Our customer sells window-cleaning robots online and needs a tracked drive module: one complete, motorised side of the running gear, replaceable as a unit. A thrown track or dead drive brings the whole robot back, and parcels get dropped, so it must survive both turning on the glass and the courier. Volume is 100,000 a year of this hand. The robot is mid-priced, so cost matters, but not above returns.

**Drive**
- At the track's drive wheel: 0.45 N m continuous, 3 N m at stall, 85 rpm unloaded.
- Unloaded travel of at least 6 m/min.
- Carries 5 kg on level ground, with at least 40 mm of flat contact.
- Grips damp glass without marking it. Expect cleaner mist. No owner maintenance.

**Electrical**
- The host supplies reversible 12 V, with 11 W at rated load, and 5 V for logic.
- The host cuts the drive above 2 A for a second.
- Travel must be countable in steps of 0.1 mm or finer. The host knows the direction.
- A five-way XH plug, on at least 160 mm of free lead.

**Fit**
- At most 130 mm across the robot, 120 mm along travel and 55 mm high, without the lead. At most 320 g.
- Five host posts, 4 mm holes, screwed from the glass side.
- The inner pair is 85 mm apart along travel, 25 mm behind the glass.
- The outer pair, also 85 mm apart, sits 33.9 mm outboard, 9.3 mm further along and 9.5 mm farther from the glass.
- The fifth is level with the inner pair, 10.7 mm inboard and 48.4 mm along from its first hole.

We mould, stamp, machine and assemble electronics in house. Regular suppliers cover castings, springs, rubber, powder metal, cut gears, wire forms, plating, motors and standard hardware.

---

**Pull, speed and the glass**

I start at the drive wheel. At 85 rpm, 6 m/min needs at least 71 mm of track a turn. Ten links of 8 mm give 80 mm, or 6.8 m/min, on a pitch radius of 12.94 mm. Rated torque then pulls 0.45/0.01294 = 35 N, and a stall pulls 232 N. The load path has to stand the stall.

The flat run has to press evenly on the glass. Two wheels alone can't do that, because a slack chain between them carries no sideways load. I put a fixed slide rail behind the run. Rollers would rub less, but they add axles and leave gaps between supports. With friction of about 0.25, the rail costs 50 N × 0.25 × 12.9 mm = 0.16 N m at full payload, a third of the rated torque. That is the price of a simple, flat track.

A one-piece rubber belt is the obvious rival to links. Plain rubber on the rail, at a friction of about 0.8, would drag with 40 N, more than the rated pull. A fabric face would cure that, but the belt would still need tension and something to hold it. I choose 24 links of glass-filled nylon (PA6-GF30). Each has a silicone pad moulded in, standing 1 mm proud of the link, so only silicone touches the glass. At 100,000 modules a year, 2.4 million links justify good tools.

**Where the motor goes**

A motor lying along the track would need a right-angle stage. The brief allows 130 mm across the robot, so I set the motor square to the track and use spur gears throughout.

A planetary gearhead would put motor and sprocket on one axis. With my 40 mm housing, that leaves under 3 mm between housing and glass. Spur gears let me move the sprocket 6.5 mm toward the glass, which makes it 9 mm.

The motor is a bought 395-size brushed unit: 12 V, 7,650 rpm, 0.3 A unloaded, about 4 A stalled. Divided by 90, that is 85 rpm. Its constant is (12 − 0.9) V / 801 rad/s = 13.9 mN m/A. Four stages at 90% pass on 66%. Rated load needs 0.45/(90 × 0.66) = 7.6 mN m, so just under 0.9 A, or 10.1 W. A stall gives 3.7 A × 13.9 × 90 × 0.66, or about 3 N m.

**A 3 N m stall in a 36 mm gearhead**

Three stages would save a gear, but each needs about 4.5:1. A 45-tooth wheel of module 0.5 would reach 25 mm from the motor's axis. Four stages, three of 10:30 and one of 9:30, reach only 17.8 mm. The clusters stack on two fixed pins between two steel plates.

The last mesh carries 3,000/9 = 333 N over 4 mm of width at module 0.6. That is 139 MPa before any allowance for tooth form, so acetal is out. The clusters and output gear are metal-injection moulded 42CrMo4, hardened. The motor pinion sees only 20 N and can be brass.

The pins are 2.5 mm hardened dowels. I estimate a stall moment of 1,420 N mm on the worse one. Over π × 2.5³/32 = 1.53 mm³ that is 930 MPa, against a yield of about 1,700. A 3 mm pin would be stiffer, but it would cut the metal under the last pinion's roots from 0.89 to 0.64 mm. Even 0.89 mm is thin, and stays open until the root stress is worked out with that rim.

Both plates are stamped, with the pin holes reamed. Three tapped collars on the front plate reach through the floor of the frame's socket and carry the torque: 3,000/(3 × 12.5) = 80 N each, if they share it evenly. The mounting screws squeeze the plastic floor by a nominal 0.1 mm and then stop on steel, so creep can't loosen them without limit.

The output shaft drives gear and sprocket through 4.5 mm squares. In the acetal sprocket, 16 mm of square bore sees a peak of 3T/(4b²L) = 9,000/(4 × 1.95² × 16) = 37 MPa at stall, against about 65 at yield.

**Keeping a short track on**

The sprocket must not hang on a bush 6.9 mm long, least of all in a dropped parcel. A side plate carries a second bush and the far end of the idler's axle, and is itself screwed to the outer host posts. The idler has the harder life. When the pull runs round it, both runs are tight and it sees 464 N. Its 4 mm steel axle then bends with up to 464 × 16/4 = 1,860 N mm, or 295 MPa, as the drafted bore is tightest mid-span.

Both wheels have teeth 6.2 mm wide, standing between the links' side bars. The rail, 11 mm wide, runs between lugs 11.4 mm apart, so the track is guided all along the ground run.

There is no tensioner. The pins are tight in the lugs and have 0.2 mm of play in the barrels, so I move the barrel bore to 7.91 mm. Under pull the pitch becomes 8.01 mm, which adds only 0.24 mm round the loop.

**Plastic, shafts and wires**

Frame, side plate, rail and wheels are moulded acetal, which slides well and takes no harm from damp. The frame's socket, bridge and ears all fit one tool with two slides.

For counting, a slotted cup on the motor's rear shaft runs through a light barrier. Sixteen slots × 90 is 1,440 pulses a sprocket turn, or 0.056 mm each. The board lies on the motor's rear boss, soldered to its tabs. Five wires leave it: a twisted motor pair, 5 V, ground and pulses.

**Assembly and service**

The gearmotor is built and run on its own, then slides into the socket and takes three screws. The idler's axle is pressed in. The track is pinned round sprocket, rail and idler, and all of it slides on together. The side plate closes it with two screws. Five host screws and the plug free the module. Off the robot, those same two screws free the track.

**Check against the brief**

- Torque: by calculation the motor gives 0.45 N m rated. The 3 N m at stall isn't shown: 3.03 N m rests on guessed efficiency, and a shortfall needs a stronger motor. The motor's heating in continuous running, and the last pinion's thin rim at a stall, are to be tested. The links' polygon effect makes the torque ripple. To be tested.
- Speed: 85 rpm and 6.8 m/min at the motor's no-load speed. Drag in gears and track takes some off, so 85 rpm is missed; the motor must be wound faster. The 6 m/min leaves 12% for drag; to be tested.
- Power: just under 0.9 A at 12 V, or 10.1 W against 11 W; unproven, as it needs gears at least 59% efficient. The gears' efficiency is to be tested.
- 5 kg: the rail carries it, at 50/(2 × 1.8 × 4.9) = 2.8 MPa even on one link, against 65 at yield. Wear to be tested.
- Flat contact: seven pads span about 53 mm. Half a pitch later only six lie flat, over 5 × 8 + 4.9 = 44.9 mm; met.
- Counting: 0.056 mm, met. There is one channel, so direction comes from the host.
- Size: 117 × 107 × 49.1 mm, met.
- Mass: budgeted at 265 g. My first sum is a few per cent higher, still under 320 g.
- Posts, plug and lead: met. The holes are spaced as asked, the inner seats 25.1 mm behind the glass. The lead is about 200 mm at its shortest wire, against 160.
- Grip and marking, track retention in turns, parcel drops: to be tested.
- Cleaner mist: to be tested. The motor vents and encoder are open, and the gearhead is closed but not sealed. Motor and encoder need a cover, which isn't modelled yet.
- No maintenance: gears greased and bushes oil-filled for life. Life to be tested. Hinge wear and damp nylon lengthen the track and nothing takes it up; the slack the teeth bear must be worked out, or the idler's axle made adjustable.
- Host cut-off: essential. The connectors are rated 3 A and bear the 4 A of a stall only briefly.
- Cost: not costed. The 72 pieces of links, pads and pins are the obvious burden.

There is no brake. Only friction, the motor's cogging and shorted motor terminals resist rolling back.

design.py (build123d, millimetres) builds the pieces and their assembly, and ends with product, the parts list, where each made piece names the folder of its shop programs. Its other words: bodies: what moves as one, the first standing still; joins: how the copies of a body hold; joints: a tree, each at 0 in the pose drawn; loops: pins that close a linkage; couples: gears, screws, belts and cables; cables: drawn only; order: each copy with the way it comes from, and how far; show: about six seconds of the product at work; stands: false if it is held, hung or bolted down; mounted: what a wall, door or bench holds; part_of: the larger machine; carries: the load of its use; yearly: how many are made in a year; spec: the ratings, loads, sizes and flows of such a product; drives: what moves each axis; tools: tool points with their payload; tolerances: datums, sizes and fits that matter, by piece. Part 1 of 2:

FILE: design.py
"""Tracked drive module of a window-cleaning robot, lying with its ground run up."""
from functools import cache
from math import acos, asin, atan2, cos, degrees, pi, radians, sin, tan

from build123d import *


# x runs from the encoder to the track, y from the sprocket to the idler. Heights count from the motor's axis.
AXIS_Z = 20
DRAFT = 1
MOULDED_PLAY = 0.2
LEAD_IN = 0.3

# Track
PITCH = 8
SPROCKET_TEETH = 10
RUN_LINKS = 7
LINKS = SPROCKET_TEETH + 2 * RUN_LINKS
TOOTH_ANGLE = 360 / SPROCKET_TEETH
PITCH_R = PITCH / 2 / sin(radians(TOOTH_ANGLE / 2))
IDLER_Y = RUN_LINKS * PITCH
AXLE_Z = 6.5
LINK_W, LUG_W, LUG_R, BARREL_R = 16, 2.3, 2.9, 1.9
BARREL_W = LINK_W - 2 * LUG_W - 2 * MOULDED_PLAY
BAR_W, BAR_FROM, BAR_TAIL_R = 2.1, BARREL_R + 0.3, 0.8  # side bars between lugs and barrel
POCKET_W = BARREL_W - 2 * BAR_W
# The barrel's bore lies off centre, so that the pulled track has the wheels' pitch; its play adds only the slack that the loop needs
LINK_SLACK = 0.01
BORE_Y = PITCH - MOULDED_PLAY / 2 + LINK_SLACK
DECK_Z, DECK_T, DECK_L = 3.1, 1, 7.2
CHEEK_T, CHEEK_TOP, POST_W, POST_TOP = 0.8, 8.2, 1, 8.7
KEY_D, KEY_HEAD_D, KEY_SPACING = 1.6, 2.4, 3.8  # holes that key the pad
PAD_L, PAD_W, PAD_TOP, PAD_CORNER_R, PAD_EDGE_R = 20, 6.8, 9.7, 1.7, 0.95
PIN_D, PIN_L, PIN_HEAD_D, PIN_HEAD_H = 1.5, 15.6, 2.2, 0.6
PIN_TIGHT = 0.015  # in the lugs; a knurl under the head keeps the pin there

# Sprocket and idler, inside
TOOTH_W, TOOTH_TIP_R, SEAT_R = POCKET_W - 0.6, 14, BARREL_R + 0.05
TOOTH_TAPER, TOOTH_TAPER_H = 0.7, 2
BORE_PLAY, BORE_LAND, BORE_MOUTH, SPROCKET_END_PLAY = 0.05, 16, 1.2, 0.3
DRUM_R, RIM_T, WEB_T = 9.2, 1.6, 2
SPROCKET_DRUM, SPROCKET_HUB_D, SPROCKET_HUB_W = (-9.5, 9.5), 10.4, 18.6
IDLER_DRUM, IDLER_HUB_D, IDLER_HUB_W = (-12.4, 11), 7.6, 15.6
AXLE_D, AXLE_L = 4, 28

# Frame
WALL = 1.6
FRAME_FRONT, FRAME_REAR, BEAM_REAR = -13, -33.5, -23
MOUNT_Z, TOP_Z, EAR_FLOOR = 4, 18.5, 2.5
SOCKET_R, SOCKET_BORE_R, SOCKET_FLOOR = 20, 18.05, 1.8
MOUNT_HOLE_D, COUNTERBORE_D, HOLE_SPACING = 4, 6.8, 85
INNER_ROW_X, INNER_EAR_Y, INNER_EAR_TOP = -18, -23.8, 13.5
BEAM_END, BEAM_HOLE_Y = 66.3, INNER_EAR_Y + HOLE_SPACING
BOSS_AT, BOSS_R = (-28.7, 24.6), 4.7
BRIDGE_Y, BRIDGE_W, BRIDGE_TOP, BRIDGE_BOTTOM = IDLER_Y / 2, 25, 14.6, -2.5
BRIDGE_Z, BRIDGE_R = (BRIDGE_TOP + BRIDGE_BOTTOM) / 2, 2.6
EDGE_R = 0.5
ROOT_R, POCKET_CORNER_R = SOCKET_FLOOR / 2, 1  # inside corners of walls and bosses
RELIEF_R, RELIEF_DEPTH, RELIEF_W = 0.5, 0.25, 2  # the corner of the socket's floor is rounded in a relief, clear of the gearhead's plate
APRON_FROM = 10
SHUT_OFF = 5  # lean of the parting's step behind the cupped ear
STEP_X = BEAM_REAR + 0.05
STEP_FOOT_X = STEP_X - MOUNT_Z * tan(radians(SHUT_OFF))
AXLE_BOSS_D, AXLE_BOSS_X = 8, IDLER_HUB_W / 2 + MOULDED_PLAY
TIE_SPACING, TIE_BOSS_D, TIE_PILOT_D, TIE_END = 10.6, 5.8, 2.3, 1  # screw bosses in the bridge
TIES = [(BRIDGE_Y + side * TIE_SPACING / 2, BRIDGE_Z) for side in (-1, 1)]

# Slide rail behind the ground run
RAIL_TOP = AXLE_Z + PITCH_R - BARREL_R
RAIL_W, RAIL_T, RAIL_FROM, RAIL_CLEAR_R = BARREL_W, 1.8, 1, DRUM_R + 0.4
RAMP_L, RAMP_ANGLE, FLARE_L, FLARE = 3, 10, 7, 0.7
HOOK_Z, HOOK_GAP = BRIDGE_BOTTOM - 0.7, 22
STOP_X, STOP_L, STOP_T = RAIL_W / 2 + 0.1, 18, 1.2

# Side plate
SIDE_IN, SIDE_OUT, SIDE_BOTTOM, SIDE_SKIN = 11.5, 17.2, -5.5, 1.8
OUTER_EAR_R, EAR_SLOT_W = 4.4, 5
OUTER_ROW_X = SIDE_IN + OUTER_EAR_R
OUTER_EARS = [(OUTER_ROW_X, BRIDGE_Y + side * HOLE_SPACING / 2) for side in (-1, 1)]
TIE_POST_D, TIE_SEAT_X = 9, 3

# Gearhead, greased for life
FRONT_PLATE_R, FRONT_PLATE_T = 17.9, 2
REAR_PLATE_R, REAR_PLATE_T, REAR_PLATE_FLATS, FLATS_ANGLE = 19.1, 2, 36, 8
PILLAR_D, PILLAR_L, PILLAR_CIRCLE_R, PILLAR_ANGLES = 4, 17, 15.2, (44, 136, 280)
SPIGOT_D, SPIGOT_HEAD_D, SPIGOT_HEAD_H = 2.6, 3.4, 0.4
SCREW_D, SCREW_CLEAR_D = 2.5, 2.8
PLATE_SCREW_D, PLATE_SCREW_L, PLATE_SCREW_CLEAR_D, PLATE_SCREW_HEAD_D, PILLAR_THREAD_L = 2, 6, 2.2, 4.5, 5  # ISO 10642
# Three tapped collars of the front plate reach through the socket's floor: they take the torque, and the mounting screws squeeze the floor until they stop on them
COLLAR_THREAD, COLLAR_H, COLLAR_CIRCLE_R, COLLAR_ANGLES = 3, 1.3, 12.5, (20, 207, 310)
COLLAR_D, COLLAR_TOP = COLLAR_THREAD + FRONT_PLATE_T, FRONT_PLATE_T + COLLAR_H
RUN_OUT_D, RUN_OUT_L = 3.1, 0.8  # each collar's mouth clears the fillet and the thread's run-out under its screw's head
FLOOR_SQUEEZE, COLLAR_BAND, FLOOR_BAND = 0.1, 0.03, 0.06  # the floor stands above the collars by more than both heights scatter
MOUNT_SCREW_L, MOUNT_FLANGE_D = 4, 6.9  # ISO 7380-2
MOUNT_SEAT_X = FRAME_FRONT - SOCKET_FLOOR + COLLAR_H + FLOOR_SQUEEZE  # the screws are drawn as they meet the floor, and are tightened to 1 N m
FRONT_PLATE_X = FRAME_FRONT - SOCKET_FLOOR - FRONT_PLATE_T
GEARS_X = FRONT_PLATE_X - PILLAR_L
MOTOR_X = GEARS_X - REAR_PLATE_T
MODULE, LAST_MODULE, PRESSURE_ANGLE, SHIFT, BACKLASH = 0.5, 0.6, 20, 0.4, 0.05
PINION_TEETH, LAST_PINION_TEETH, WHEEL_TEETH = 10, 9, 30
PINION_ADDENDUM = 1.25  # in modules: shortened, so that the shifted teeth keep a land
STAGE_RATIO, LAST_RATIO = WHEEL_TEETH / PINION_TEETH, WHEEL_TEETH / LAST_PINION_TEETH
CENTRES = MODULE * (PINION_TEETH + WHEEL_TEETH) / 2
LAST_CENTRES = LAST_MODULE * (LAST_PINION_TEETH + WHEEL_TEETH) / 2
WHEEL_W, CLUSTER_L, LAST_CLUSTER_L, OUTPUT_GEAR_W = 2.5, 6, 8.3, 4
PINION_W, PINION_TIGHT, END_PLAY = 3.5, 0.02, 0.1
GEAR_PIN_D, GEAR_PIN_L, GEAR_BORE_D, PIN_GUIDE_D = 2.5, 22, 2.6, 2.57  # the pins are pressed flush with the rear plate's back, and pass the front plate
PIN_POCKET_D, PIN_END_ROOM, PIN_CAP_D, PIN_CAP_T = GEAR_PIN_D + 0.6, 0.6, GEAR_PIN_D + 1, 0.8  # the frame's pockets leave room for the length tolerance of pins and gearhead
PIN_POCKET_X = MOTOR_X + GEAR_PIN_L + PIN_END_ROOM
ZINC_UM = 5  # both plates are barrel plated all over; the pin guides have room for the coat
PIN_POSITION = 0.04  # diameter of the zone that holds each pin's hole, in both plates
SLEEVE_D, SHORT_SLEEVE_L, LONG_SLEEVE_L = 3.8, 2.4, 5.4
PRESS = 0.02
BUSH_D, BUSH_L, BUSH_FLANGE_D, BUSH_FLANGE_T = 12, 6.9, 14, 1.2
END_BUSH_D, END_BUSH_L, END_BUSH_TIGHT, BUSH_CHAMFER, BUSH_LAND = 7.5, 5, 0.15, 0.3, 0.15
SHAFT_D, SHAFT_FLATS, JOURNAL_D = 6, 4.5, 4
SHAFT_HEAD_D, SHAFT_HEAD_H = 6.4, 0.6
RUNNING_PLAY, SEAT_PLAY = 0.05, 0.06
CLIP_GROOVE_D, CLIP_D, CLIP_T = 5, 11, 0.7  # DIN 6799
BUSH_X = FRONT_PLATE_X - BUSH_FLANGE_T
SHAFT_X = BUSH_X - END_PLAY - OUTPUT_GEAR_W
CLIP_X = BUSH_X + BUSH_L + END_PLAY
END_BUSH_X = SPROCKET_HUB_W / 2 + SPROCKET_END_PLAY

# Motor: the face, shaft and tabs have the sizes of frame 395
MOTOR_TURN = 138
CAN_D, CAN_L, CAN_WALL, MOTOR_L, COVER_T = 27.7, 43.4, 0.8, 47, 0.4
PILOT_D, PILOT_H, MOTOR_HOLES, MOTOR_THREAD_L = 10, 2.6, 16, 3  # pilot and two M2.5 holes
ROTOR_SHAFT_D, MOTOR_BUSH_D = 2.3, 6
ROTOR_SHAFT_OUT = REAR_PLATE_T + SHORT_SLEEVE_L + END_PLAY + WHEEL_W  # the pinion is pressed flush with its end
YOKE_D, YOKE_FROM, YOKE_L = 29.2, 2.4, 28.2
VENT_AT, VENT_L, VENT_W = 35.2, 11.5, 4
TAB_SPACING, TAB_W, TAB_T, TAB_L = 22.6, 2.8, 0.4, 5.5
DENT_SPREAD, DENT_W, DENT_AT = 45, 2.8, 2.6
CAP_LUGS = ((0, 2.6, 1.4), (90, 3.6, 2.4))  # angle, width and depth of each pair
CORE_D, CORE_FROM, CORE_L, POLES = 18.4, 7, 22, 5
COMMUTATOR_D, BRUSH_AT = 7, 42

# Encoder
BOARD_X = MOTOR_X - MOTOR_L - PILOT_H  # it lies on the motor's rear boss
BOARD_T, BOARD_R, BOARD_TAB_W, BOARD_TAB_R = 1.6, 13.5, 10, 18.4
BOARD_HOLE_D, TAB_SLOT_W, TAB_SLOT_L = 5, 0.8, 3.4
CUP_X, CUP_R, CUP_H, CUP_FLOOR, CUP_WALL, CUP_HUB_D, FINGERS, SLOT_W = -96.7, 12.5, 6.2, 1.5, 1.1, 5.4, 16, 2
CUP_HUB_H, CUP_BORE_FLOOR = 8.4, 1.2  # the shaft's end is the stop of the blind bore
CUP_SLOT_Z = CUP_FLOOR + 0.2
SENSOR_FROM, SENSOR_TO, SENSOR_W, SENSOR_H, SENSOR_GAP = 6.2, 18, 6, 7.2, 3.4
HEADER_FROM, HEADER_TO, HEADER_W, HEADER_H, HEADER_PITCH = 6.5, 13, 12, 2.6, 2
LEAD_HOLE_D, LEAD_W = 0.8, 0.45
WAYS, PLUG_PITCH, PLUG_W, PLUG_FLANGE_W, PLUG_L, PLUG_H = 5, 2.5, 13.2, 14.8, 7.8, 4  # JST XH
PLUG_AT, PLUG_TURN, PLUG_TILT = (-118, 63.5), -7, 40


def polar(r, angle):
    return r * cos(radians(angle)), r * sin(radians(angle))


def bearing(a, b):
    """Direction from point a to point b, in degrees."""
    return degrees(atan2(b[1] - a[1], b[0] - a[0]))


def across(x):
    """Sketch plane square to the axles: its x is the product's y, its y points up."""
    return Plane.YZ.offset(x)


CENTRE, OUTPUT = (0, 0), (0, AXLE_Z)
FIRST_PIN_ANGLE = 90 + degrees(acos((CENTRES**2 + AXLE_Z**2 - LAST_CENTRES**2) / (2 * CENTRES * AXLE_Z)))
FIRST_PIN, SECOND_PIN = polar(CENTRES, FIRST_PIN_ANGLE), polar(CENTRES, FIRST_PIN_ANGLE + 60)
PILLARS = [polar(PILLAR_CIRCLE_R, angle) for angle in PILLAR_ANGLES]
COLLARS = [polar(COLLAR_CIRCLE_R, angle) for angle in COLLAR_ANGLES]
MOTOR_SCREWS = [polar(side * MOTOR_HOLES / 2, MOTOR_TURN) for side in (-1, 1)]
HEADER_LEADS = [(((WAYS - 1) / 2 - way) * HEADER_PITCH, HEADER_FROM + 1.1) for way in range(WAYS)]
SENSOR_LEADS = [(x, y) for y in (2 - SENSOR_TO, -2 - SENSOR_FROM) for x in (-1.27, 1.27)]
FOOT = (Align.CENTER, Align.CENTER, Align.MIN)
HEAD = (Align.CENTER, Align.CENTER, Align.MAX)


def turned(points):
    """Half section (radius, height), ready to be revolved about z."""
    with BuildSketch(Plane.XZ) as half:
        Polygon(*points, align=None)
    return half.sketch


def extrude_drafted(part, amount, angle, mode=Mode.ADD):
    """Extrudes the part's last sketch with draft: it narrows by a positive angle, and widens by a negative one."""
    prisms = []
    for face, plane in zip(part.pending_faces, part.pending_face_planes):
        way = plane.z_dir * amount
        prism = Solid.extrude(face, way)
        sides = [side for side in prism.faces() if abs(side.normal_at().dot(plane.z_dir)) < 0.5]
        prisms.append(prism.draft(sides, Plane(plane.origin, z_dir=way), angle))
    part.pending_faces, part.pending_face_planes = [], []
    add(prisms, mode=mode)


def edges_at(part, axis, level):
    """Edges of the last feature that lie in the plane at this level."""
    return part.edges(Select.LAST).filter_by(lambda edge: all(abs((edge @ t).dot(axis.direction) - level) < 1e-4 for t in (0, 0.3, 0.6, 1)))


def drive_square(play):
    """Bore for the output shaft's square, whose corners are the shaft's round."""
    with BuildSketch() as shape:
        Circle(SHAFT_D / 2 + play)
        Rectangle(SHAFT_FLATS + play, SHAFT_FLATS + play, mode=Mode.INTERSECT)
    return shape.sketch


def from_below(*spots):
    """Places for holes that enter a piece at z = 0."""
    return Locations(*[Pos(*spot) * Rot(180, 0, 0) for spot in spots])


def gear_tip_r(module, teeth, shift):
    return module * (teeth / 2 + min(1 + shift, PINION_ADDENDUM))


@cache
def gear_outline(module, teeth, shift):
    """Involute spur gear with a tooth on +x."""
    alpha, pitch_r = radians(PRESSURE_ANGLE), module * teeth / 2
    base_r, tip_r, root_r = pitch_r * cos(alpha), gear_tip_r(module, teeth, shift), pitch_r + module * (shift - 1.25)
    thickness = module * (pi / 2 + 2 * shift * tan(alpha)) - BACKLASH / 2

    def half_angle(r):
        roll = acos(min(base_r / r, 1))
        return degrees(thickness / (2 * pitch_r) + tan(alpha) - alpha - tan(roll) + roll)

    start = max(base_r, root_r)
    radii = (start, start + 0.4 * (tip_r - start), tip_r)
    with BuildSketch() as outline:
        with BuildLine():
            for k in range(teeth):
                middle, foot = 360 * k / teeth, half_angle(start)
                for side in (-1, 1):
                    ThreePointArc(*[polar(r, middle + side * half_angle(r)) for r in radii])
                    if root_r < base_r:
                        Line(polar(root_r, middle + side * foot), polar(base_r, middle + side * foot))
                ThreePointArc(*[polar(tip_r, middle + side * half_angle(tip_r)) for side in (-1, 0, 1)])
                ThreePointArc(*[polar(root_r, middle + a) for a in (foot, 180 / teeth, 360 / teeth - foot)])
        make_face()
    return outline.sketch


# ---------------------------------------------------------------- frame and side plate


def make_frame():
    low, floor = (Align.MIN, Align.MIN), Plane.XY.offset(MOUNT_Z + EAR_FLOOR)
    beam_w, deep = FRAME_FRONT - BEAM_REAR, TOP_Z - MOUNT_Z - EAR_FLOOR
    with BuildPart() as frame:
        # Beam, gusset and fifth boss
        with BuildSketch(Plane.XY.offset(MOUNT_Z)) as plan:
            with Locations((BEAM_REAR, 0)):
                Rectangle(beam_w + 1, BEAM_END, align=low)
            with Locations((FRAME_REAR - 1, 0)):
                Rectangle(BEAM_REAR - FRAME_REAR + 1, BOSS_AT[1] - 3, align=low)
            with Locations((BOSS_AT[0], 0)):
                Rectangle(BEAM_REAR - BOSS_AT[0], BOSS_AT[1] + BOSS_R, align=low)
            with Locations(BOSS_AT):
                Circle(BOSS_R)
            fillet(plan.vertices().sort_by_distance((BEAM_REAR, BOSS_AT[1] + BOSS_R, 0))[0], 1.5)
            fillet(plan.vertices().sort_by_distance((BEAM_REAR, BEAM_END, 0))[0], 0.8)
        extrude_drafted(frame, TOP_Z - MOUNT_Z, DRAFT / 2)
        fillet(frame.edges().group_by(Axis.Z)[-1], EDGE_R)
        # Open pockets of beam and gusset, parted by a rib
        with BuildSketch(floor) as pockets:
            with Locations((BEAM_REAR + WALL + 0.2, BOSS_AT[1] + 0.3)):
                Rectangle(beam_w - 2 * WALL - 0.3, BEAM_HOLE_Y - BOSS_AT[1] - 1, align=low)
            with Locations((FRAME_REAR + WALL, 8)):
                Rectangle(FRAME_FRONT - FRAME_REAR - 2 * WALL - 0.1, BOSS_AT[1] - 8 - WALL, align=low)
            with Locations(BOSS_AT, (INNER_ROW_X, BEAM_HOLE_Y - 0.3)):
                Circle(BOSS_R + 0.2, mode=Mode.SUBTRACT)
            fillet(pockets.vertices(), POCKET_CORNER_R)
        extrude_drafted(frame, deep + 1, -DRAFT / 2, Mode.SUBTRACT)
        fillet(edges_at(frame, Axis.Z, floor.origin.Z), ROOT_R)
        # Counterbores; their floors stay flat for the host's screws
        with BuildSketch(floor) as counterbores:
            with Locations((INNER_ROW_X, BEAM_HOLE_Y + 0.1)):
                Circle(COUNTERBORE_D / 2 - 0.1)
                Rectangle(COUNTERBORE_D - 0.2, COUNTERBORE_D / 2, align=(Align.CENTER, Align.MIN))
            fillet(counterbores.vertices().group_by(Axis.Y)[-1], ROOT_R)
            with Locations(BOSS_AT):
                Circle(COUNTERBORE_D / 2 - 0.1)
        extrude_drafted(frame, deep + 1, -DRAFT / 2, Mode.SUBTRACT)
        with BuildSketch(Plane.XY.offset(TOP_Z - 4)):
            with Locations((BOSS_AT[0] - BOSS_R, BOSS_AT[1] - 0.4)):
                Rectangle(BOSS_R, 5)
        extrude_drafted(frame, 5, -3 * DRAFT, Mode.SUBTRACT)
        # Cupped ear ahead of the socket
        with BuildSketch(Plane.XY.offset(MOUNT_Z)):
            with Locations((INNER_ROW_X, INNER_EAR_Y + 5)):
                SlotCenterToCenter(10, beam_w - 0.1, rotation=90)
        extrude_drafted(frame, INNER_EAR_TOP - MOUNT_Z, DRAFT / 2)
        fillet(frame.edges().filter_by_position(Axis.Z, INNER_EAR_TOP - 0.01, INNER_EAR_TOP + 0.01).filter_by_position(Axis.Y, 2 * INNER_EAR_Y, -1), EDGE_R)
        with BuildSketch(floor):
            with Locations((INNER_ROW_X, INNER_EAR_Y + 5)):
                SlotCenterToCenter(10, COUNTERBORE_D + 0.2, rotation=90)
        extrude_drafted(frame, INNER_EAR_TOP - MOUNT_Z - EAR_FLOOR, -DRAFT / 2, Mode.SUBTRACT)
        with BuildSketch(Plane.XY.offset(MOUNT_Z)):
            with Locations((INNER_ROW_X, INNER_EAR_Y), (INNER_ROW_X, BEAM_HOLE_Y), BOSS_AT):
                Circle(MOUNT_HOLE_D / 2)
        extrude(amount=EAR_FLOOR, mode=Mode.SUBTRACT)
        # Apron under the beam, which carries bridge and axle
        with BuildSketch(Plane.XY.offset(MOUNT_Z)):
            with Locations((FRAME_FRONT - SOCKET_FLOOR, APRON_FROM)):
                Rectangle(SOCKET_FLOOR + 1, IDLER_Y + AXLE_BOSS_D - 12, align=low)
        extrude_drafted(frame, BRIDGE_BOTTOM - MOUNT_Z - 1, DRAFT)
        # The apron's root is rounded as far as the last screw's seat
        with BuildSketch(Plane.XZ.offset(-APRON_FROM)) as root:
            with Locations((FRAME_FRONT - SOCKET_FLOOR, MOUNT_Z)):
                reach, lean = 2 * ROOT_R, 2 * ROOT_R * tan(radians(DRAFT))
                Polygon((0, 0), (-reach, 0), (-reach, 1), (1, 1), (1, -reach), (lean, -reach), align=None)
            fillet(root.vertices().sort_by_distance((FRAME_FRONT - SOCKET_FLOOR, MOUNT_Z, 0))[0], ROOT_R)
        extrude(amount=APRON_FROM + COUNTERBORE_D / 2 - BEAM_HOLE_Y)
        # Under the ear the socket's flank runs straight; this pad ends on the parting's leaning step
        with BuildSketch(across(STEP_FOOT_X)):
            Polygon((0, 0), (0, MOUNT_Z), (-SOCKET_R - 0.1, MOUNT_Z), (-SOCKET_R, 0), align=None)
        extrude(amount=beam_w + 1)
        with BuildSketch(Plane.XZ):
            Polygon((STEP_FOOT_X, 0), (STEP_X, MOUNT_Z), (STEP_FOOT_X, MOUNT_Z), align=None)
        extrude(amount=SOCKET_R + 1, mode=Mode.SUBTRACT)
        # Socket; its other flank runs straight on up to the gusset. It meets the floors of gusset and ear in a radius
        for side, start, length in ((1, FRAME_REAR, FRAME_FRONT - FRAME_REAR), (-1, INNER_ROW_X - COUNTERBORE_D / 2 - 0.5, COUNTERBORE_D + 1)):
            with BuildSketch(across(start)) as socket:
                Circle(SOCKET_R)
                flank, end = side * (SOCKET_R + 0.1), side * (SOCKET_R + 1.2)
                Polygon((0, 0), (side * SOCKET_R, 0), (flank, MOUNT_Z), (end, MOUNT_Z), (end, floor.origin.Z), (0, floor.origin.Z), align=None)
                fillet(socket.vertices().sort_by_distance((side * (SOCKET_R - 1), floor.origin.Z, 0))[0], ROOT_R)
                if side > 0:
                    fillet(socket.vertices().sort_by_distance((flank, MOUNT_Z, 0))[0], ROOT_R)
            extrude(amount=length)
        split(bisect_by=across(FRAME_FRONT), keep=Keep.BOTTOM)
        split(bisect_by=across(FRAME_REAR), keep=Keep.TOP)
        # Drafted bore with its relief and lead-in
        floor_x = FRAME_FRONT - SOCKET_FLOOR
        with BuildSketch() as bore:
            relief_x, mouth_r = floor_x + RELIEF_DEPTH, SOCKET_BORE_R + (floor_x - FRAME_REAR) * tan(radians(DRAFT / 2))
            Polygon((FRAME_REAR, 0), (floor_x, 0), (floor_x, SOCKET_BORE_R - RELIEF_W), (relief_x, SOCKET_BORE_R - RELIEF_W / 2), (relief_x, SOCKET_BORE_R), (FRAME_REAR, mouth_r), align=None)
            fillet(bore.vertices().sort_by_distance((relief_x, SOCKET_BORE_R, 0))[0], RELIEF_R)
        revolve(axis=Axis.X, mode=Mode.SUBTRACT)
        with Locations(across(FRAME_REAR)):
            Cone(SOCKET_BORE_R + 0.6, SOCKET_BORE_R - 0.4, 1, align=FOOT, mode=Mode.SUBTRACT)
        # The socket's floor takes the gearhead's bush and collars, and shuts in its pins under two low caps
        cap_h = PIN_POCKET_X + PIN_CAP_T - FRAME_FRONT
        with Locations(across(FRAME_FRONT)), Locations(FIRST_PIN, SECOND_PIN):
            Cone(PIN_CAP_D / 2 + cap_h, PIN_CAP_D / 2, cap_h, align=FOOT)
        for spots, d, depth in (([OUTPUT], BUSH_D + 0.16, SOCKET_FLOOR), (COLLARS, COLLAR_D + MOULDED_PLAY, SOCKET_FLOOR), ([FIRST_PIN, SECOND_PIN], PIN_POCKET_D, PIN_POCKET_X - floor_x)):
            with Locations(across(floor_x)), Locations(*spots):
                Cylinder(d / 2, depth, align=FOOT, mode=Mode.SUBTRACT)
                Cone(d / 2 + LEAD_IN, d / 2, LEAD_IN, align=FOOT, mode=Mode.SUBTRACT)
        # Hollow bridge through the track
        for inset, angle, mode in ((0, DRAFT / 2, Mode.ADD), (WALL + 0.3, -DRAFT / 2, Mode.SUBTRACT)):
            with BuildSketch(across(FRAME_FRONT)):
                with Locations((BRIDGE_Y, BRIDGE_Z)):
                    RectangleRounded(BRIDGE_W - 2 * inset, BRIDGE_TOP - BRIDGE_BOTTOM - 2 * inset, max(BRIDGE_R - inset, POCKET_CORNER_R))
            extrude_drafted(frame, SIDE_IN - FRAME_FRONT, angle, mode)
            fillet(edges_at(frame, Axis.X, FRAME_FRONT), ROOT_R)
        chamfer(frame.faces().sort_by(Axis.X)[-1].outer_wire().edges(), 2 * LEAD_IN)
        # Stop for the slide rail
        with BuildSketch(Plane.XY.offset(BRIDGE_TOP - 0.5)):
            with Locations((-STOP_X, BRIDGE_Y)):
                Rectangle(WALL, STOP_L, align=(Align.MAX, Align.CENTER))
        extrude_drafted(frame, STOP_T + 0.5, DRAFT)
        # Screw bosses and the axle's seat
        with BuildSketch(across(FRAME_FRONT)):
            with Locations(*TIES):
                Circle(TIE_BOSS_D / 2 + 0.12)
        extrude_drafted(frame, TIE_END - FRAME_FRONT, DRAFT / 2)
        fillet(edges_at(frame, Axis.X, FRAME_FRONT), ROOT_R)
        with BuildSketch(across(FRAME_FRONT)):
            with Locations(*TIES):
                Circle(TIE_PILOT_D / 2 - 0.1)
        extrude_drafted(frame, TIE_END - FRAME_FRONT, -DRAFT / 2, Mode.SUBTRACT)
        with BuildSketch(across(FRAME_FRONT)):
            with Locations((IDLER_Y, AXLE_Z)):
                Circle(AXLE_BOSS_D / 2)
        extrude_drafted(frame, -AXLE_BOSS_X - FRAME_FRONT, DRAFT)
        fillet(edges_at(frame, Axis.X, FRAME_FRONT), ROOT_R)
        with Locations(across(-AXLE_BOSS_X) * Pos(IDLER_Y, AXLE_Z)):
            CounterSinkHole((AXLE_D - 0.08) / 2, AXLE_D / 2 + 0.3, -AXLE_BOSS_X - FRAME_FRONT, 90)
        # Seats of the mounting screws
        with BuildSketch(across(MOUNT_SEAT_X)):
            with Locations(*COLLARS):
                Circle(MOUNT_FLANGE_D / 2 + 0.15)
        extrude(amount=FRAME_FRONT + ROOT_R - MOUNT_SEAT_X, mode=Mode.SUBTRACT)
        # Draft above the bridge
        with BuildSketch(Plane.XZ):
            Polygon((FRAME_FRONT, BRIDGE_TOP + ROOT_R + 0.1), (FRAME_FRONT, TOP_Z), (FRAME_FRONT - 0.1, TOP_Z), align=None)
        extrude(amount=-BEAM_END, mode=Mode.SUBTRACT)
    return frame.part


def make_side_plate():
    near, far = OUTER_EARS[0][1], OUTER_EARS[1][1]
    height, middle = TOP_Z - SIDE_BOTTOM, (TOP_Z + SIDE_BOTTOM) / 2
    with BuildPart() as plate:
        with BuildSketch(Plane.XY.offset(SIDE_BOTTOM)) as plan:
            with Locations(((SIDE_IN + SIDE_OUT) / 2, BRIDGE_Y)):
                Rectangle(SIDE_OUT - SIDE_IN, HOLE_SPACING)
            with Locations(*OUTER_EARS):
                Circle(OUTER_EAR_R)
            fillet(plan.vertices().filter_by_position(Axis.X, SIDE_OUT - 0.01, SIDE_OUT + 0.01).filter_by_position(Axis.Y, near, far), 3)
        extrude(amount=height)
        # Draft on the top and bottom edges, both ways from the row of holes
        lean = 10 * tan(radians(DRAFT))
        with BuildSketch(Plane.XZ):
            with Locations((OUTER_ROW_X, middle)):
                Polygon((0, -height / 2), (10, lean - height / 2), (10, height / 2 - lean), (0, height / 2), (-10, height / 2 - lean), (-10, lean - height / 2), align=None)
        extrude(amount=HOLE_SPACING, both=True, mode=Mode.INTERSECT)
        fillet(plate.edges().filter_by_position(Axis.Z, TOP_Z - 0.2, TOP_Z + 0.1).filter_by(lambda e: abs(e.center().X - OUTER_ROW_X) > 0.01), 0.5)
        # Ribbed outer face
        with BuildSketch(across(SIDE_IN + SIDE_SKIN)):
            with Locations((BRIDGE_Y, middle)):
                RectangleRounded(HOLE_SPACING - 10.5, height - 2 * SIDE_SKIN, 1.5)
                with GridLocations(IDLER_Y, 0, 2, 1):
                    Rectangle(1.4, height, mode=Mode.SUBTRACT)
                with GridLocations(BRIDGE_W + 2, 0, 2, 1):
                    Rectangle(1.4, height, mode=Mode.SUBTRACT)
            with Locations(OUTPUT):
                Circle(END_BUSH_D / 2 + SIDE_SKIN, mode=Mode.SUBTRACT)
            with Locations((IDLER_Y, AXLE_Z)):
                Circle(AXLE_BOSS_D / 2, mode=Mode.SUBTRACT)
        extrude_drafted(plate, 2 * OUTER_EAR_R - SIDE_SKIN, -DRAFT, Mode.SUBTRACT)
        # Hubs for the two axles and posts that reach into the bridge
        for spot, d, end in ((OUTPUT, END_BUSH_D + 2 * SIDE_SKIN, END_BUSH_X), ((IDLER_Y, AXLE_Z), AXLE_BOSS_D, AXLE_BOSS_X), *[(tie, TIE_POST_D, TIE_END - 1) for tie in TIES]):
            with BuildSketch(across(SIDE_IN)):
                with Locations(spot):
                    Circle(d / 2)
            extrude_drafted(plate, end - SIDE_IN, DRAFT / 2)
        # Stop for the slide rail
        with BuildSketch(across(SIDE_IN)):
            with Locations((BRIDGE_Y, BRIDGE_TOP + STOP_T / 2)):
                Rectangle(STOP_L, STOP_T)
        extrude_drafted(plate, STOP_X - SIDE_IN, DRAFT / 2)
        # The end bush is shut in between its seat's floor and the sprocket
        with Locations(across(END_BUSH_X) * Pos(*OUTPUT) * Rot(180, 0, 0)):
            CounterBoreHole(JOURNAL_D / 2 + 0.4, (END_BUSH_D - END_BUSH_TIGHT) / 2, END_BUSH_L, SIDE_OUT - END_BUSH_X)
            Cone((END_BUSH_D - END_BUSH_TIGHT) / 2, (END_BUSH_D - END_BUSH_TIGHT) / 2 + LEAD_IN, LEAD_IN, align=HEAD, mode=Mode.SUBTRACT)
        with Locations(across(AXLE_BOSS_X) * Pos(IDLER_Y, AXLE_Z) * Rot(180, 0, 0)):
            CounterSinkHole(AXLE_D / 2 + 0.04, AXLE_D / 2 + 0.4, FRAME_FRONT + AXLE_L + 0.3 - AXLE_BOSS_X, 90)
        with BuildSketch(across(TIE_SEAT_X)):
            with Locations(*TIES):
                Circle(3)
        extrude_drafted(plate, SIDE_OUT - TIE_SEAT_X, -DRAFT / 2, Mode.SUBTRACT)
        with Locations(*[across(TIE_END - 1) * Pos(*tie) * Rot(180, 0, 0) for tie in TIES]):
            CounterBoreHole(1.6, TIE_BOSS_D / 2 + 0.08, 1, 4)
            Cone(TIE_BOSS_D / 2 + 0.08, TIE_BOSS_D / 2 + 0.08 + LEAD_IN, LEAD_IN, align=HEAD, mode=Mode.SUBTRACT)
        # Deep counterbores of the two ears, open toward the track
        with BuildSketch(Plane.XY.offset(SIDE_BOTTOM + EAR_FLOOR)):
            with Locations(*OUTER_EARS):
                Circle(OUTER_EAR_R - 1.4)
                Rectangle(OUTER_EAR_R + 1, EAR_SLOT_W, align=(Align.MAX, Align.CENTER))
        extrude_drafted(plate, height, -DRAFT / 2, Mode.SUBTRACT)
        with BuildSketch(Plane.XY.offset(SIDE_BOTTOM)):
            with Locations(*OUTER_EARS):
                Circle(MOUNT_HOLE_D / 2)
        extrude(amount=EAR_FLOOR, mode=Mode.SUBTRACT)
    return plate.part


def bridge_window():
    """The bridge, with play at its flanks and underneath."""
    with BuildPart() as window:
        with BuildSketch(across(FRAME_FRONT)):
            with Locations((BRIDGE_Y, BRIDGE_Z - MOULDED_PLAY / 2)):
                RectangleRounded(BRIDGE_W + MOULDED_PLAY, BRIDGE_TOP - BRIDGE_BOTTOM + MOULDED_PLAY, BRIDGE_R)
        extrude_drafted(window, SIDE_IN - FRAME_FRONT, DRAFT / 2)
    return window.part


def make_slide_rail():
    """Two rails reach from wheel to wheel, beside the teeth. They carry the barrels at the wheels' height and guide the track between its lugs."""
    tip = RAIL_TOP - RAMP_L * tan(radians(RAMP_ANGLE))
    under_tip = Vector(OUTPUT) + polar(RAIL_CLEAR_R, degrees(acos(RAIL_FROM / RAIL_CLEAR_R)))
    flank, hook_end = BRIDGE_Y - BRIDGE_W / 2, BRIDGE_Y - HOOK_GAP / 2
    with BuildPart() as rail:
        with BuildSketch(across(-RAIL_W / 2)):
            with BuildLine():
                Polyline((BRIDGE_Y, RAIL_TOP), (RAIL_FROM + RAMP_L, RAIL_TOP), (RAIL_FROM, tip), under_tip)
                RadiusArc(under_tip, (RAIL_CLEAR_R, AXLE_Z), RAIL_CLEAR_R)
                Polyline((RAIL_CLEAR_R, AXLE_Z), (RAIL_CLEAR_R, HOOK_Z + 1.5), (flank, HOOK_Z), (hook_end, HOOK_Z), (hook_end, AXLE_Z), (BRIDGE_Y, AXLE_Z))
                mirror(about=Plane.YZ.offset(BRIDGE_Y))
            make_face()
        extrude(amount=RAIL_W)
        # Both ends narrow, to lead the lugs in
        with BuildSketch():
            with Locations((0, BRIDGE_Y)), PolarLocations(0, 2):
                end = BRIDGE_Y - RAIL_FROM
                for side in (-1, 1):
                    Polygon((side * RAIL_W / 2, end - FLARE_L), (side * (RAIL_W / 2 - FLARE), end), (side * RAIL_W / 2, end), align=None)
        extrude(amount=RAIL_TOP, both=True, mode=Mode.SUBTRACT)
        # Room for the teeth; a deck on the bridge joins the two rails
        inside = RAIL_W / 2 - RAIL_T
        lean = (RAIL_TOP - HOOK_Z) * tan(radians(DRAFT / 2))
        with BuildSketch(Plane.XZ):
            Polygon((lean - inside, HOOK_Z), (inside - lean, HOOK_Z), (inside, RAIL_TOP), (-inside, RAIL_TOP), align=None)
        extrude(amount=-IDLER_Y, mode=Mode.SUBTRACT)
        with Locations((0, BRIDGE_Y, BRIDGE_TOP - 0.5)):
            Box(RAIL_W - RAIL_T, BRIDGE_W - 2 * BRIDGE_R, RAIL_T + 0.4, align=FOOT)
        # It slides onto the bridge, lies on its top and hooks round its lower corners
        add(bridge_window(), mode=Mode.SUBTRACT)
    return rail.part


# ---------------------------------------------------------------- track


@cache
def link_blank():
    """A link without its pin holes. The lugs turn about the x axis, the barrel lies one pitch along y."""
    lean, edge = (DECK_Z + LUG_R) * tan(radians(DRAFT)), (PITCH - DECK_L) / 2
    with BuildPart() as link:
        # Lugs; their fork is flared at its mouth
        with BuildSketch(across(-LINK_W / 2)) as lug:
            Circle(LUG_R)
            heel = PITCH - LUG_R - 0.3
            Polygon((0, -LUG_R), (heel - lean, -LUG_R), (heel, DECK_Z), (edge, DECK_Z), (0, 0), align=None)
            fillet(lug.vertices().sort_by_distance((heel, -LUG_R, 0))[0], LEAD_IN)
        extrude(amount=LINK_W)
        inside = LINK_W / 2 - LUG_W
        with BuildSketch(Plane.XZ):
            Polygon((-inside - lean / 2, -LUG_R), (inside + lean / 2, -LUG_R), (inside, 0), (inside, DECK_Z), (-inside, DECK_Z), (-inside, 0), align=None)
        extrude(amount=PITCH, both=True, mode=Mode.SUBTRACT)
        with BuildSketch():
            Polygon((-inside - LEAD_IN, -LUG_R), (inside + LEAD_IN, -LUG_R), (inside - LEAD_IN, -1), (LEAD_IN - inside, -1), align=None)
        extrude(amount=LUG_R, both=True, mode=Mode.SUBTRACT)
        # Two side bars carry the pull from the lugs to the barrel and run on the rails; the wheels' teeth stand between them
        with BuildSketch(across(-BARREL_W / 2)) as bar:
            Polygon((BAR_FROM + lean, -BARREL_R), (PITCH, -BARREL_R), (PITCH, 0), (PITCH - edge, DECK_Z), (BAR_FROM, DECK_Z), align=None)
            fillet(bar.vertices().sort_by_distance((BAR_FROM, -BARREL_R, 0))[0], BAR_TAIL_R)
        extrude(amount=BARREL_W)
        with BuildSketch(across(0)):
            add(bar.sketch_local)
            add(lug.sketch_local, mode=Mode.INTERSECT)
        extrude(amount=inside + LEAD_IN, both=True)
        with BuildSketch(Plane.XZ):
            Polygon((-POCKET_W / 2 - lean / 2, -LUG_R), (POCKET_W / 2 + lean / 2, -LUG_R), (POCKET_W / 2, DECK_Z), (-POCKET_W / 2, DECK_Z), align=None)
        extrude(amount=-PITCH - 1, mode=Mode.SUBTRACT)
        # Barrel and its web
        with BuildSketch(across(-BARREL_W / 2)):
            with Locations((PITCH, 0)):
                Circle(BARREL_R)
                Polygon((0, 0), (-edge, DECK_Z), (-BARREL_R - lean / 2, DECK_Z), (-BARREL_R, 0), align=None)
        extrude(amount=BARREL_W)
        # Deck, cheeks and the posts at their ends
        with BuildSketch(Plane.XY.offset(DECK_Z)):
            with Locations((0, PITCH / 2)):
                Rectangle(LINK_W, DECK_L)
        extrude_drafted(link, POST_TOP - DECK_Z, DRAFT / 2)
        with BuildSketch(Plane.XY.offset(DECK_Z + DECK_T)):
            with Locations((0, PITCH / 2)):
                Rectangle(LINK_W - 2 * POST_W, DECK_L - 2 * CHEEK_T - 0.2)
                Rectangle(LINK_W + 1, DECK_L - 2 * CHEEK_T - 0.6)
        extrude_drafted(link, POST_TOP - DECK_Z, -DRAFT / 2, Mode.SUBTRACT)
        with Locations((0, PITCH / 2, CHEEK_TOP)):
            Box(LINK_W - 2 * POST_W, PITCH, 1, align=FOOT, mode=Mode.SUBTRACT)
        with Locations(Plane((0, PITCH / 2, DECK_Z), z_dir=(0, 0, -1))), GridLocations(KEY_SPACING, 0, 2, 1):
            CounterSinkHole(KEY_D / 2, KEY_HEAD_D / 2, DECK_T, 90)
    return link.part


def make_link():
    eye_r, bore_r = (PIN_D - PIN_TIGHT) / 2, (PIN_D + MOULDED_PLAY) / 2
    with BuildPart() as link:
        add(link_blank())
        with Locations(across(-LINK_W / 2)), from_below(CENTRE):
            CounterBoreHole(eye_r, PIN_HEAD_D / 2 + 0.1, PIN_HEAD_H + 0.1, LINK_W)
        with Locations(across(PIN_HEAD_H + 0.1 - LINK_W / 2)), from_below(CENTRE):
            CounterSinkHole(eye_r, eye_r + 0.2, 1, 90)
        with Locations(across(-BARREL_W / 2)), from_below((BORE_Y, 0)):
            CounterSinkHole(bore_r, bore_r + LEAD_IN, BARREL_W, 90)
    return link.part


def make_pad():
    """Silicone block, moulded into the link's channel; it has the link's origin."""
    with BuildPart() as pad:
        with BuildSketch(Plane.XY.offset(DECK_Z + DECK_T)) as plan:
            with Locations((0, PITCH / 2)):
                Rectangle(PAD_L, PAD_W)
            fillet(plan.vertices(), PAD_CORNER_R)
        extrude(amount=PAD_TOP - DECK_Z - DECK_T)
        fillet(pad.edges().group_by(Axis.Z)[-1], PAD_EDGE_R)
        with Locations((0, PITCH / 2, DECK_Z)), GridLocations(KEY_SPACING, 0, 2, 1):
            Cylinder(KEY_HEAD_D / 2 + 0.2, DECK_T, align=FOOT)
        add(link_blank(), mode=Mode.SUBTRACT)
    return pad.part


PIN_PROFILE = [(0, -PIN_HEAD_H), (PIN_HEAD_D / 2 - 0.2, -PIN_HEAD_H), (PIN_HEAD_D / 2, 0.2 - PIN_HEAD_H), (PIN_HEAD_D / 2, 0), (PIN_D / 2, 0),
               (PIN_D / 2, PIN_L - PIN_HEAD_H - 0.4), (PIN_D / 2 - LEAD_IN, PIN_L - PIN_HEAD_H), (0, PIN_L - PIN_HEAD_H)]


def make_track_pin():
    with BuildPart() as pin:
        revolve(turned(PIN_PROFILE), Axis.Z)
    return pin.part


def sprocket_outline():
    """Round seats for the barrels, one on +x. Each tooth's flanks are arcs about the neighbouring pins."""
    flank_r, half = PITCH - SEAT_R, TOOTH_ANGLE / 2
    tip = degrees(acos((PITCH_R**2 + TOOTH_TIP_R**2 - flank_r**2) / (2 * PITCH_R * TOOTH_TIP_R)))
    with BuildSketch() as outline:
        with BuildLine():
            for k in range(SPROCKET_TEETH):
                angle = k * TOOTH_ANGLE
                left, right = [Vector(polar(PITCH_R, angle)) + polar(SEAT_R, angle + side * (90 + half)) for side in (1, -1)]
                ThreePointArc(right, polar(PITCH_R - SEAT_R, angle), left)
                RadiusArc(left, polar(TOOTH_TIP_R, angle + TOOTH_ANGLE - tip), -flank_r)
                RadiusArc(polar(TOOTH_TIP_R, angle - TOOTH_ANGLE + tip), right, -flank_r)
                ThreePointArc(*[polar(TOOTH_TIP_R, angle + a) for a in (TOOTH_ANGLE - tip, half, tip)])
        make_face()
    return outline.sketch


def toothed_wheel(drum, hub_d, hub_w):
    """Teeth, drum, web and hub, drafted both ways from the middle. The teeth guide the track between its side bars, and narrow at their tips to find them."""
    with BuildPart() as wheel:
        for side in (1, -1):
            with BuildSketch():
                add(sprocket_outline())
            extrude_drafted(wheel, side * TOOTH_W / 2, DRAFT / 2)
            flank, foot = side * TOOTH_W / 2, TOOTH_TIP_R - TOOTH_TAPER_H
            revolve(turned([(foot, flank), (TOOTH_TIP_R + TOOTH_TAPER_H, flank - 2 * side * TOOTH_TAPER), (TOOTH_TIP_R + TOOTH_TAPER_H, flank)]), Axis.Z, mode=Mode.SUBTRACT)
        Cylinder(DRUM_R - 1, TOOTH_W, mode=Mode.SUBTRACT)
        halves = []
        for side, end in zip((-1, 1), drum):
            lean = abs(end) * tan(radians(0.75 * DRAFT))
            halves.append([(DRUM_R - lean, end), (DRUM_R - RIM_T + lean, end), (DRUM_R - RIM_T, side * WEB_T / 2), (hub_d / 2, side * WEB_T / 2), (hub_d / 2 - lean, side * hub_w / 2), (0, side * hub_w / 2)])
        revolve(turned([(DRUM_R, 0), *halves[1], *reversed(halves[0])]), Axis.Z)
    return wheel.part


def make_sprocket():
    with BuildPart() as sprocket:
        add(toothed_wheel(SPROCKET_DRUM, SPROCKET_HUB_D, SPROCKET_HUB_W))
        # The square bore is parallel but for its two mouths
        extrude(drive_square(BORE_PLAY), BORE_LAND / 2, both=True, mode=Mode.SUBTRACT)
        for side in (1, -1):
            with BuildSketch(Plane.XY.offset(side * BORE_LAND / 2)):
                add(drive_square(BORE_PLAY))
            extrude_drafted(sprocket, side * (SPROCKET_HUB_W - BORE_LAND) / 2, -DRAFT, Mode.SUBTRACT)
            with Locations(Plane((0, 0, side * SPROCKET_HUB_W / 2), z_dir=(0, 0, side))):
                Cone(SHAFT_D / 2 + 0.4 - BORE_MOUTH, SHAFT_D / 2 + 0.4, BORE_MOUTH, align=HEAD, mode=Mode.SUBTRACT)
    return sprocket.part


def make_idler():
    with BuildPart() as idler:
        add(toothed_wheel(IDLER_DRUM, IDLER_HUB_D, IDLER_HUB_W))
        bore_r, end = (AXLE_D + MOULDED_PLAY) / 2, IDLER_HUB_W / 2
        half = [(bore_r + 0.07, end - 0.4), (bore_r + 0.45, end), (0, end)]
        revolve(turned([(bore_r, 0), *half, *[(r, -z) for r, z in reversed(half)]]), Axis.Z, mode=Mode.SUBTRACT)
    return idler.part


# ---------------------------------------------------------------- gearhead


def make_rear_plate():
    with BuildPart() as plate:
        with BuildSketch():
            Circle(REAR_PLATE_R)
            Rectangle(REAR_PLATE_FLATS, 2 * REAR_PLATE_R, rotation=FLATS_ANGLE, mode=Mode.INTERSECT)
            Circle(PILOT_D / 2 + 0.05, mode=Mode.SUBTRACT)  # pilot of the 395 motor
            with Locations(*MOTOR_SCREWS):
                Circle(SCREW_CLEAR_D / 2, mode=Mode.SUBTRACT)
        extrude(amount=REAR_PLATE_T)
        with Locations((0, 0, REAR_PLATE_T)), Locations(FIRST_PIN, SECOND_PIN):
            CounterSinkHole((GEAR_PIN_D - PRESS) / 2, GEAR_PIN_D / 2 + LEAD_IN, REAR_PLATE_T, 90)
        with from_below(*PILLARS):
            CounterSinkHole(SPIGOT_D / 2, SPIGOT_HEAD_D / 2, REAR_PLATE_T, 90)
    return plate.part


def make_front_plate():
    with BuildPart() as plate:
        Cylinder(FRONT_PLATE_R, FRONT_PLATE_T, align=FOOT)
        with Locations(*COLLARS):
            Cylinder(COLLAR_D / 2, COLLAR_TOP, align=FOOT)
            Hole(COLLAR_THREAD / 2)
        with Locations((0, 0, COLLAR_TOP)), Locations(*COLLARS):
            CounterSinkHole(RUN_OUT_D / 2, COLLAR_THREAD / 2 + LEAD_IN, RUN_OUT_L, 90)
        with from_below(OUTPUT):
            CounterSinkHole(BUSH_D / 2, BUSH_D / 2 + LEAD_IN, FRONT_PLATE_T, 90)
        with from_below(FIRST_PIN, SECOND_PIN):
            CounterSinkHole(PIN_GUIDE_D / 2, GEAR_PIN_D / 2 + LEAD_IN, FRONT_PLATE_T, 90)
        with Locations((0, 0, FRONT_PLATE_T)), Locations(*PILLARS):
            CounterSinkHole(PLATE_SCREW_CLEAR_D / 2, PLATE_SCREW_HEAD_D / 2, FRONT_PLATE_T, 90)
    return plate.part


PILLAR_DRILL_D, PILLAR_DRILL_L = 1.6, PILLAR_THREAD_L + 1.5

def pillar_body(spigot):
    """The pillar stands on z = 0; spigot is the outline of its tail, from the axis up to the shoulder."""
    point = PILLAR_DRILL_D / 2 * tan(radians(31))
    with BuildPart() as pillar:
        revolve(turned([*spigot, (PILLAR_D / 2, 0), (PILLAR_D / 2, PILLAR_L), (0, PILLAR_L)]), Axis.Z)
        thread_end, drill_end = PILLAR_L - PILLAR_THREAD_L, PILLAR_L - PILLAR_DRILL_L
        revolve(turned([(0, PILLAR_L), (0, drill_end - point), (PILLAR_DRILL_D / 2, drill_end), (PILLAR_DRILL_D / 2, thread_end),
                        (PLATE_SCREW_D / 2, thread_end), (PLATE_SCREW_D / 2, PILLAR_L - LEAD_IN), (PLATE_SCREW_D / 2 + LEAD_IN, PILLAR_L)]), Axis.Z, mode=Mode.SUBTRACT)
    return pillar.part


def make_pillar():
    """As staked: its tail fills the countersink of the rear plate."""
    return pillar_body([(0, -REAR_PLATE_T), (SPIGOT_HEAD_D / 2, -REAR_PLATE_T), (SPIGOT_D / 2, SPIGOT_HEAD_H - REAR_PLATE_T), (SPIGOT_D / 2, 0)])


def sleeve(length):
    with BuildPart() as tube:
        Cylinder(SLEEVE_D / 2, length, align=FOOT)
        with from_below(CENTRE):
            CounterSinkHole(GEAR_BORE_D / 2, GEAR_BORE_D / 2 + LEAD_IN, length, 90)
    return tube.part


def make_short_sleeve():
    return sleeve(SHORT_SLEEVE_L)


def make_long_sleeve():
    return sleeve(LONG_SLEEVE_L)


def make_motor_pinion():
    with BuildPart() as pinion:
        extrude(gear_outline(MODULE, PINION_TEETH, SHIFT), PINION_W)
        bore_r = (ROTOR_SHAFT_D - PINION_TIGHT) / 2
        with from_below(CENTRE):
            CounterSinkHole(bore_r, bore_r + LEAD_IN, PINION_W, 90)
    return pinion.part


def cluster(length, pinion_module, pinion_teeth):
    with BuildPart() as gear:
        extrude(gear_outline(MODULE, WHEEL_TEETH, -SHIFT), WHEEL_W)
        extrude(gear_outline(pinion_module, pinion_teeth, SHIFT), length)
        with from_below(CENTRE):
            CounterSinkHole(GEAR_BORE_D / 2, GEAR_BORE_D / 2 + LEAD_IN, length, 90)
    return gear.part


def make_cluster_gear():
    return cluster(CLUSTER_L, MODULE, PINION_TEETH)


def make_last_cluster_gear():
    return cluster(LAST_CLUSTER_L, LAST_MODULE, LAST_PINION_TEETH)


def make_output_gear():
    with BuildPart() as gear:
        extrude(gear_outline(LAST_MODULE, WHEEL_TEETH, -SHIFT), OUTPUT_GEAR_W)
        extrude(drive_square(SEAT_PLAY), OUTPUT_GEAR_W, mode=Mode.SUBTRACT)
        with BuildSketch(Plane.XY.offset(OUTPUT_GEAR_W - LEAD_IN)):
            add(drive_square(SEAT_PLAY))
        extrude_drafted(gear, LEAD_IN, -30, Mode.SUBTRACT)
    return gear.part


# Along the output shaft, from the gear's rear face
SHAFT_GROOVE, SHAFT_GROOVE_W = CLIP_X - SHAFT_X, CLIP_T + 0.05
SHAFT_FLATS_FROM = 0.3 - SPROCKET_HUB_W / 2 - SHAFT_X  # their ends stop the sprocket in its lead-in
SHAFT_SHOULDER = SPROCKET_HUB_W / 2 - SHAFT_X
SHAFT_L = END_BUSH_X + END_BUSH_L - SHAFT_X


def shaft_body(tail):
    """Tail is the outline of the gear's end, from the axis out to the full diameter. Gear and sprocket are each driven by a square."""
    body, journal, c = (SHAFT_D - RUNNING_PLAY) / 2, (JOURNAL_D - RUNNING_PLAY) / 2, LEAD_IN
    with BuildPart() as shaft:
        revolve(turned([*tail, (body, SHAFT_SHOULDER - c), (body - c, SHAFT_SHOULDER), (journal, SHAFT_SHOULDER), (journal, SHAFT_L - c), (journal - c, SHAFT_L), (0, SHAFT_L)]), Axis.Z)
        with BuildSketch(Plane.XY.offset(SHAFT_GROOVE)):
            Circle(SHAFT_D)
            Circle(CLIP_GROOVE_D / 2, mode=Mode.SUBTRACT)
        extrude(amount=SHAFT_GROOVE_W, mode=Mode.SUBTRACT)
        for start, end in ((0, OUTPUT_GEAR_W), (SHAFT_FLATS_FROM, SHAFT_SHOULDER)):
            with Locations((0, 0, start)), PolarLocations(SHAFT_FLATS / 2, 4):
                Box(2, SHAFT_D, end - start, align=(Align.MIN, Align.CENTER, Align.MIN), mode=Mode.SUBTRACT)
    return shaft.part


def make_output_shaft():
    """As staked: its tail is spun down over the output gear."""
    return shaft_body([(0, -SHAFT_HEAD_H), (SHAFT_HEAD_D / 2, -SHAFT_HEAD_H), (SHAFT_HEAD_D / 2, 0), ((SHAFT_D - RUNNING_PLAY) / 2, 0)])


def bush_end(bore, seat, z, inward):
    """Outline of a bush's end, from its seat to its bore. Each chamfer stops on a land, so that the punch has no feather edge."""
    foot, rise = z + inward * BUSH_CHAMFER, BUSH_LAND + BUSH_CHAMFER
    return [(seat, foot), (seat - BUSH_LAND, foot), (seat - rise, z), (bore + rise, z), (bore + BUSH_LAND, foot), (bore, foot)]


def make_output_bush():
    bore, seat = SHAFT_D / 2, BUSH_D / 2 + PRESS
    with BuildPart() as bush:
        revolve(turned([(bore, 0), (BUSH_FLANGE_D / 2, 0), (BUSH_FLANGE_D / 2, BUSH_FLANGE_T), (seat, BUSH_FLANGE_T), *bush_end(bore, seat, BUSH_L, -1)]), Axis.Z)
    return bush.part


def make_end_bush():
    bore, seat = JOURNAL_D / 2, END_BUSH_D / 2
    with BuildPart() as bush:
        revolve(turned([*bush_end(bore, seat, 0, 1)[::-1], *bush_end(bore, seat, END_BUSH_L, -1)]), Axis.Z)
    return bush.part


# ---------------------------------------------------------------- bought motor: face on z = 0, tabs and vents on the x axis

CAN_R, CAN_IN = CAN_D / 2, CAN_D / 2 - CAN_WALL
CAP_END = MOTOR_L - COVER_T


def cap_lugs():
    """The end cap's four lugs, which sit in notches of the can."""
    with BuildPart() as lugs:
        for angle, width, depth in CAP_LUGS:
            with Locations(Pos(0, 0, -CAN_L) * Rot(0, 0, angle)):
                Box(CAN_D + 1, width, depth, align=FOOT)
    return lugs.part


def make_motor_can():
    with BuildPart() as can:
        revolve(turned([(MOTOR_BUSH_D / 2, -1), (CAN_IN, -1), (CAN_IN, -CAN_L), (CAN_R, -CAN_L), (CAN_R, 0), (PILOT_D / 2, 0),
                        (PILOT_D / 2, PILOT_H - 0.5), (PILOT_D / 2 - 0.5, PILOT_H), (MOTOR_BUSH_D / 2, PILOT_H)]), Axis.Z)
        fillet(can.edges().filter_by(GeomType.CIRCLE).filter_by_position(Axis.Z, -0.1, 0.1).sort_by(SortBy.RADIUS)[-1], 1.2)
        with GridLocations(MOTOR_HOLES, 0, 2, 1):
            Cylinder(2, MOTOR_THREAD_L, align=HEAD)
            Cylinder(SCREW_D / 2, MOTOR_THREAD_L, align=HEAD, mode=Mode.SUBTRACT)
        with BuildSketch(Plane.YZ):
            with Locations((0, -VENT_AT)):
                SlotOverall(VENT_L, VENT_W)
        extrude(amount=CAN_D, both=True, mode=Mode.SUBTRACT)
        add(cap_lugs(), mode=Mode.SUBTRACT)
        # Dents at the sleeve's front edge stop the magnets; stakes beside the wide lugs hold the cap
        for side in (-1, 1):
            with PolarLocations(CAN_R, 2, start_angle=90 + side * DENT_SPREAD / 2), Locations(Pos(0, 0, -DENT_AT) * Rot(0, 90, 0)):
                Cylinder(DENT_W / 2, 1, mode=Mode.SUBTRACT)
            with PolarLocations(CAN_R, 2, start_angle=90 + side * 12), Locations((0, 0, 0.9 - CAN_L)):
                Box(0.6, 0.8, 0.8, mode=Mode.SUBTRACT)
    return can.part


def make_flux_sleeve():
    with BuildPart() as yoke:
        with BuildSketch(Plane.XY.offset(-YOKE_FROM)):
            Circle(YOKE_D / 2)
            Circle(CAN_R, mode=Mode.SUBTRACT)
            Rectangle(YOKE_D, 1.5, rotation=150, align=(Align.MIN, Align.CENTER), mode=Mode.SUBTRACT)  # seam
        extrude(amount=-YOKE_L)
        with Locations(Rot(0, 0, -30) * Pos(YOKE_D / 2, 0, -13.3)):
            Box(1, 2.6, 2.6, mode=Mode.SUBTRACT)  # square dimple that locks it to the can
            with Locations((-0.4, 0, 0)):
                Box(0.5, 1.8, 1.8)
    return yoke.part


def make_motor_magnet():
    with BuildPart() as magnet:
        with BuildSketch(Plane.XY.offset(2 - CORE_FROM)):
            Circle(CAN_IN)
            Circle(CORE_D / 2 + 0.4, mode=Mode.SUBTRACT)
            Polygon((0, 0), polar(40, 25), polar(40, 155), align=None, mode=Mode.INTERSECT)
        extrude(amount=-CORE_L - 4)
    return magnet.part


def make_motor_bush():
    with BuildPart() as bush:
        Cylinder(MOTOR_BUSH_D / 2, PILOT_H, align=FOOT)
        Hole(ROTOR_SHAFT_D / 2 + 0.02)
    return bush.part


def make_end_cap():
    with BuildPart() as cap:
        with Locations((0, 0, -CAP_END)):
            Cylinder(CAN_R, CAP_END - CAN_L, align=FOOT)
            add(cap_lugs().moved(Pos(0, 0, CAP_END)))
            Cylinder(CAN_R, 10, align=FOOT, mode=Mode.INTERSECT)
            Cylinder(CAN_IN, CAP_END - BRUSH_AT + 2.5, align=FOOT)
        with Locations((0, 0, 1.2 - CAP_END)):
            Cylinder(CAN_IN - 1.2, 10, align=FOOT, mode=Mode.SUBTRACT)
        Cylinder(MOTOR_BUSH_D / 2, 2 * MOTOR_L, mode=Mode.SUBTRACT)
        with Locations((0, 0, -CAP_END)):
            with GridLocations(TAB_SPACING, 0, 2, 1):
                Box(TAB_T, TAB_W, 1.2, align=FOOT, mode=Mode.SUBTRACT)
            with GridLocations(CAN_D, 0, 2, 1):
                Box(3, 6.4, 0.8, align=FOOT, mode=Mode.SUBTRACT)
            with PolarLocations(CAN_R, 2, start_angle=-42):
                Box(1, 0.5, CAP_END - CAN_L, align=FOOT, mode=Mode.SUBTRACT)
    return cap.part


def make_motor_cover():
    with BuildPart() as cover:
        with Locations((0, 0, -CAP_END)):
            Cylinder(CAN_R - 0.4, COVER_T, align=HEAD)
            Cylinder(PILOT_D / 2, COVER_T + PILOT_H, align=HEAD)
            with GridLocations(CAN_D, 0, 2, 1):
                Box(8, 6.4, 2, mode=Mode.SUBTRACT)
        Cylinder(MOTOR_BUSH_D / 2, 3 * MOTOR_L, mode=Mode.SUBTRACT)
    return cover.part


def make_motor_tab():
    """Terminal with its brush arm."""
    with BuildPart() as tab:
        with Locations((TAB_SPACING / 2, 0, -MOTOR_L - TAB_L)):
            Box(TAB_T, TAB_W, MOTOR_L + TAB_L - BRUSH_AT + 1.5, align=FOOT)
        with BuildSketch(Plane.XY.offset(-BRUSH_AT)):
            with BuildLine():
                Polyline((TAB_SPACING / 2, 0), (TAB_SPACING / 2 - 0.1, 1.6), (9.6, 5.2), (COMMUTATOR_D / 2 + 3.1, 5.2), (COMMUTATOR_D / 2 + 3.1, -2))
                offset(amount=0.1, kind=Kind.INTERSECTION)
            make_face()
        extrude(amount=1.5, both=True)
    return tab.part


def make_motor_brush():
    with BuildPart() as brush:
        with Locations((COMMUTATOR_D / 2 + 3, 0, -BRUSH_AT)):
            Box(3.5, 3, 3, align=(Align.MAX, Align.CENTER, Align.CENTER))
        Cylinder(COMMUTATOR_D / 2 + 0.02, 2 * MOTOR_L, mode=Mode.SUBTRACT)
    return brush.part
